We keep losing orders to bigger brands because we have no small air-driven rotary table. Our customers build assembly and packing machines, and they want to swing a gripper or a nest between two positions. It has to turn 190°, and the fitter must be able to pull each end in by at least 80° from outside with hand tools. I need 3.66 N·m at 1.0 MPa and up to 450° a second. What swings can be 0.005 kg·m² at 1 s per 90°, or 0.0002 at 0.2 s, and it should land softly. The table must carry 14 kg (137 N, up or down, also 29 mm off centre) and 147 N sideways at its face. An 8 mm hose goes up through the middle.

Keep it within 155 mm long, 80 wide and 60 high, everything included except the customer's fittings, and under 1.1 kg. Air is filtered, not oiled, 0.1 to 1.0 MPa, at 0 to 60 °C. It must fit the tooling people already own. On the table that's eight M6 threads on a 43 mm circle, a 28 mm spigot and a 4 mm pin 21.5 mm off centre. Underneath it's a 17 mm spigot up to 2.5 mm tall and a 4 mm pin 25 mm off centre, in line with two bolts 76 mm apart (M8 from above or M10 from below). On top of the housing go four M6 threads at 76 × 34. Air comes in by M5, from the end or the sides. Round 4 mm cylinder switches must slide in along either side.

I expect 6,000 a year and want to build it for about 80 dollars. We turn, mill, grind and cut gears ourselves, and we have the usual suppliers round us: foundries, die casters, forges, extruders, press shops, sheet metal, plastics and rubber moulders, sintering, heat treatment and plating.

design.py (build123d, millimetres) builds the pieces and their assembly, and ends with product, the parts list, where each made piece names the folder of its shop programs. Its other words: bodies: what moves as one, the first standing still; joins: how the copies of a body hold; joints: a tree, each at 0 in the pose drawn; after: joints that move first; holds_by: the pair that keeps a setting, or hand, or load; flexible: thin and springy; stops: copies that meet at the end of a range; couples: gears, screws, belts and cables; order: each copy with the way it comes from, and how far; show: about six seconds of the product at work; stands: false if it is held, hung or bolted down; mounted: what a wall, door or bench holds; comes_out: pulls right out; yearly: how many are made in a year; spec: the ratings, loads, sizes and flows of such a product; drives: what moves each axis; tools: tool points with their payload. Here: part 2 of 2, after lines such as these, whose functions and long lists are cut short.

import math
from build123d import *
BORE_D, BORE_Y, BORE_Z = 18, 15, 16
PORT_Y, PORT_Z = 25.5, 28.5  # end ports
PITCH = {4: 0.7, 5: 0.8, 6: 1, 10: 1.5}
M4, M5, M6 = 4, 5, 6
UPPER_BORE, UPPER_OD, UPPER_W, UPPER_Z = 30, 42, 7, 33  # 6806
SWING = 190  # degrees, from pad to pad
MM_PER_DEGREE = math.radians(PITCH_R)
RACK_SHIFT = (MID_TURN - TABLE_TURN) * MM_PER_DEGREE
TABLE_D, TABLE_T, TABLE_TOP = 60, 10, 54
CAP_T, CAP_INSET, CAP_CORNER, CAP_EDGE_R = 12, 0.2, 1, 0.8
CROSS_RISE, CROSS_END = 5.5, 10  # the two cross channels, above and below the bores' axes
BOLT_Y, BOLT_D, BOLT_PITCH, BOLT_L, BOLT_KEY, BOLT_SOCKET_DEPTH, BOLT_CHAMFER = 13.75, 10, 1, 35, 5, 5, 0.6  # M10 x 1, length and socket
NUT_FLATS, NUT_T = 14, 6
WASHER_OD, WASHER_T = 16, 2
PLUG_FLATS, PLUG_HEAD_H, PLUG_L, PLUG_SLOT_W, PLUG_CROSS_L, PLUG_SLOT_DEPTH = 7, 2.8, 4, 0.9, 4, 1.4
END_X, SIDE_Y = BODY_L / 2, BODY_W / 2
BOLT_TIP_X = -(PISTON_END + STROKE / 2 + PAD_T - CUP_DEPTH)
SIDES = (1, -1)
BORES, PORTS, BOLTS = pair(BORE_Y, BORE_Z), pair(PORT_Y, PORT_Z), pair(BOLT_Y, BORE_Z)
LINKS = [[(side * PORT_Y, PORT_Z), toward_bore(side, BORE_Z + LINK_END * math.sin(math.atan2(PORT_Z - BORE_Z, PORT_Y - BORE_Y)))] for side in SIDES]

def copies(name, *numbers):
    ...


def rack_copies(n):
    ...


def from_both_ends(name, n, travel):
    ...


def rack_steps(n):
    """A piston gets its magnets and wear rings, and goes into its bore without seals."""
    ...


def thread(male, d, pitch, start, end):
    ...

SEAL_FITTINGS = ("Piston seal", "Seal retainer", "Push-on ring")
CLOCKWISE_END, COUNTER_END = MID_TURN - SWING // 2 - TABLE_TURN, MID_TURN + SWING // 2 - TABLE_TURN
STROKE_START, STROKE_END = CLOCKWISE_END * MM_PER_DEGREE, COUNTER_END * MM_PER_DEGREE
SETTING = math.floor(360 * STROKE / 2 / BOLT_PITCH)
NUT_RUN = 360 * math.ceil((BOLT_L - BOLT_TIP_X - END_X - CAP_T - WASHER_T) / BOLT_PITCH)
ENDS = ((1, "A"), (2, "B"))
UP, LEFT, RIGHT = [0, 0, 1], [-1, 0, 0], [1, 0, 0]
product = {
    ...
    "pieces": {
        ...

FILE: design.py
        "Sealing washer": {"bought": "bonded thread seal washer M10, 16 x 2", "material": "mild steel S235", "finish": "brass"},
        "Sealing washer lip": {"bought": "bonded thread seal washer M10, 16 x 2", "material": "rubber NBR", "finish": "black rubber"},
        "Port plug": {"bought": "pneumatic blanking plug M5, cross recess", "material": "brass C360", "finish": "nickel",
                      "threads": [thread(True, M5, PITCH[M5], (0, 0, 0), (0, 0, -PLUG_L))]},
        "Plug gasket ring": {"bought": "bonded M5 fitting gasket 7.8 x 0.5, stainless steel and NBR", "material": "stainless steel 304", "finish": "stainless steel"},
        "Plug gasket": {"bought": "bonded M5 fitting gasket 7.8 x 0.5, stainless steel and NBR", "material": "rubber NBR", "finish": "black rubber"},
    },
    "bodies": {
        "frame": ["Body-1"],
        "table": ["Table-1", "Pinion-1", "Bearing sleeve-1", "Table pin-1", "Lower bearing inner ring-1", "Upper bearing inner ring-1", *copies("Table screw", *range(1, 7))],
        "rack A": rack_copies(1),
        "rack B": rack_copies(2),
        **{f"stop bolt {side}": [f"Stop bolt-{n}", f"Cushion pad-{n}"] for n, side in ENDS},
        **{f"lock nut {side}": [f"Lock nut-{n}"] for n, side in ENDS},
    },
    "joins": [
        ["Lower bearing outer ring-1", "Body-1", "press"],
        ["Bearing sleeve-1", "Pinion-1", "press"],
        ["Upper bearing inner ring-1", "Bearing sleeve-1", "press"],
        ["Table pin-1", "Pinion-1", "press"],
        *[[copy, "Body-1", "press"] for copy in copies("Cap pin", 1, 2, 3, 4)],
        *[[f"Magnet-{n}", f"Rack piston-{(n + 1) // 2}", "glue"] for n in (1, 2, 3, 4)],
        *[[f"Push-on ring-{n}", f"Rack piston-{(n + 1) // 2}", "press"] for n in (1, 2, 3, 4)],  # their sprung teeth bite the stubs
        *[[f"Cushion pad-{n}", f"Stop bolt-{n}", "snap"] for n in (1, 2)],
    ],
    "joints": [
        {"name": "table", "type": "hinge", "on": "frame", "moves": "table", "at": [0, 0, UPPER_Z + UPPER_W / 2], "axis": UP, "range": [CLOCKWISE_END, COUNTER_END]},
        {"name": "rack A", "type": "slide", "on": "frame", "moves": "rack A", "at": [RACK_SHIFT, BORE_Y, BORE_Z], "axis": LEFT, "range": [STROKE_START, STROKE_END]},
        {"name": "rack B", "type": "slide", "on": "frame", "moves": "rack B", "at": [-RACK_SHIFT, -BORE_Y, BORE_Z], "axis": RIGHT, "range": [STROKE_START, STROKE_END]},
        # With its nut backed off, each bolt takes up to half of the swing away, 7.2 degrees a turn.
        # Backed out past its place, a bolt makes half a turn more before its collar meets the cap from inside
        *[{"name": f"stop bolt {side}", "type": "screw", "on": "frame", "moves": f"stop bolt {side}", "at": [-END_X - CAP_T / 2, *BOLTS[n - 1]], "axis": RIGHT,
           "pitch": BOLT_PITCH, "range": [0, SETTING], "after": {f"lock nut {side}": SETTING, "rack A": RACK_SHIFT},
           "holds_by": [f"Lock nut-{n}", f"Sealing washer-{n}"]} for n, side in ENDS],
        *[{"name": f"lock nut {side}", "type": "screw", "on": f"stop bolt {side}", "moves": f"lock nut {side}", "at": [-END_X - CAP_T - WASHER_T - NUT_T / 2, *BOLTS[n - 1]],
           "axis": LEFT, "pitch": BOLT_PITCH, "range": [0, NUT_RUN], "comes_out": True, "holds_by": [f"Lock nut-{n}", f"Sealing washer-{n}"]} for n, side in ENDS],
    ],
    "couples": [
        {"follows": "table", "drive": "rack A", "ratio": 1 / MM_PER_DEGREE, "between": ["Pinion-1", "Rack piston-1"]},
        {"follows": "rack B", "drive": "table", "ratio": MM_PER_DEGREE, "between": ["Rack piston-2", "Pinion-1"]},
    ],
    "stops": [
        {"joint": "rack A", "at": STROKE_END, "between": ["Rack piston-1", "Cushion pad-1"]},
        {"joint": "rack A", "at": STROKE_START, "between": ["Rack piston-2", "Cushion pad-2"]},
    ],
    # Supply: filtered air, 0.1 to 1.0 MPa, from an outside 5/2 valve with meter-out throttles and a dump valve as the stop; there is no electric part.
    # Port A (+y) feeds the near end of bore A and the far end of bore B, and turns the table clockwise; port B feeds the other two ends.
    # Each piston gives 127 N at 0.5 MPa, less 10% for friction: at the table 1.83 N m, 3.66 N m at 1.0 MPa, and 450 degrees a second.
    "drives": [{"joint": "rack A", "by": ["Body-1", "Rack piston-1"], "rated": 229, "peak": 458, "speed": 63}],
    # The payload is the bearings' rated axial load. What swings may bring 0.025 J to a stop: 0.005 kg m2 at 1 s per 90 degrees, 0.0002 at 0.2 s.
    "tools": [{"on": "Table-1", "at": [0, 0, TABLE_TOP], "payload_kg": 14}],
    "stands": False,  # at work it is bolted down through its two mounting holes
    "mounted": ["Body-1"],
    # Bores, teeth and seals are greased. A jig holds both bare pistons by their stubs' flats at mid-stroke, and the pinion slides down
    # a 9 mm mandrel that stands in the base recess, with its pin toward the timing mark.
    # The seals go in afterwards, heel first through the lead-in of their own end, so that no lip crosses the gear room's window;
    # a post backs the piston while its push-on rings are pressed.
    "order": [
        {"put": ["Body-1"]},
        {"put": ["Lower bearing outer ring-1", "Lower bearing inner ring-1"], "from": UP, "travel": 40},
        {"put": copies("Cap pin", 1, 2), "from": LEFT, "travel": 10},
        {"put": copies("Cap pin", 3, 4), "from": RIGHT, "travel": 10},
        {"group": "piston A", "steps": rack_steps(1)},
        {"put": ["@piston A"], "from": RIGHT, "travel": 75},
        {"group": "piston B", "steps": rack_steps(2)},
        {"put": ["@piston B"], "from": LEFT, "travel": 75},
        {"group": "spindle", "steps": [
            {"put": ["Pinion-1"]},
            {"put": ["Bearing sleeve-1"], "from": UP, "travel": 10},
            {"put": ["Upper bearing outer ring-1", "Upper bearing inner ring-1"], "from": UP, "travel": 12},
            {"put": ["Table pin-1"], "from": UP, "travel": 10}]},
        {"put": ["@spindle"], "from": UP, "travel": 40},
        {"put": ["Bearing retainer-1"], "from": UP, "travel": 12},
        {"put": copies("Retainer screw", 1, 2, 3, 4), "from": UP, "travel": 16},
        {"put": ["Table-1"], "from": UP, "travel": 12},
        {"put": copies("Table screw", *range(1, 7)), "from": UP, "travel": 26},
        *[step for n in (1, 2) for name in SEAL_FITTINGS for step in from_both_ends(name, n, 40)],
        {"put": ["Cap gasket-2"], "from": RIGHT, "travel": 10},
        {"group": "blind end", "steps": [
            {"put": ["Blind cap-1"]},
            {"put": ["Passage seal-1"], "from": LEFT, "travel": 10},
            {"put": ["Routing plate-1"], "from": LEFT, "travel": 10}]},
        {"put": ["@blind end"], "from": RIGHT, "travel": 15},
        {"put": copies("Cap screw", 5, 6, 7, 8), "from": RIGHT, "travel": 25},
        {"group": "stop end", "steps": [
            {"put": ["Stop cap-1"]},
            *[step for n in (1, 2) for step in (
                {"put": [f"Stop bolt-{n}"], "from": RIGHT, "travel": 40},
                {"put": [f"Cushion pad-{n}"], "from": RIGHT, "travel": 10})],
            {"put": ["Plug gasket ring-1", "Plug gasket-1"], "from": [0, -1, 0], "travel": 8},
            {"put": ["Port plug-1"], "from": [0, -1, 0], "travel": 8},
            {"put": ["Plug gasket ring-2", "Plug gasket-2"], "from": [0, 1, 0], "travel": 8},
            {"put": ["Port plug-2"], "from": [0, 1, 0], "travel": 8},
            {"put": ["Cap gasket-1"], "from": RIGHT, "travel": 10}]},
        {"put": ["@stop end"], "from": LEFT, "travel": 15},
        {"put": copies("Cap screw", 1, 2, 3, 4), "from": LEFT, "travel": 25},
        *[step for n in (1, 2) for step in (
            {"put": [f"Sealing washer-{n}", f"Sealing washer lip-{n}"], "from": LEFT, "travel": 28},
            {"put": [f"Lock nut-{n}"], "from": LEFT, "travel": 28})],
    ],
    "show": [
        {"move": {"rack A": STROKE_START}, "seconds": 0.5},
        {"move": {"rack A": STROKE_END}, "seconds": 1.8},
        {"move": {"rack A": STROKE_START}, "seconds": 1.8},
        {"move": {"rack A": STROKE_END}, "seconds": 1},
        {"move": {"rack A": 0}, "seconds": 0.9},
    ],
    "spec": {
        "size": [None, None, TABLE_TOP],
        "grams": 990,
        "mates": [["Table-1", "PCD 43"], ["Stop cap-1", "M5"], ["Body-1", "M10"]],
        "work": [{"drive": "rack A", "by": "fluid", "out": "table", "travel": SWING, "newtons": 1840, "rated": 254}],
        "loads": [
            {"on": "Table-1", "newtons": 147, "way": RIGHT, "at": [0, 0, TABLE_TOP]},
            {"on": "Table-1", "newtons": 137, "way": [0, 0, -1], "at": [TABLE_D / 2 - 1, 0, TABLE_TOP]},
            {"on": "Table-1", "newtons": 137, "way": UP, "at": [0, 0, TABLE_TOP]},
            {"on": "Stop bolt-1", "newtons": 509, "way": LEFT, "at": [BOLT_TIP_X, *BOLTS[0]]},
            {"joint": "table", "newton_metres": 3.66},
            {"in": "Body-1", "bar": 10},
        ],
        "flows": [{"of": "air", "bar": 10, "in": [-END_X - CAP_T + 1, side * PORT_Y, PORT_Z], "out": out, "bore": 2.5}
                  for side, link in zip(SIDES, LINKS) for out in ([1 - END_X, *link[-1]], [END_X - 1, -side * BORE_Y, BORE_Z + CROSS_RISE])],
    },
}
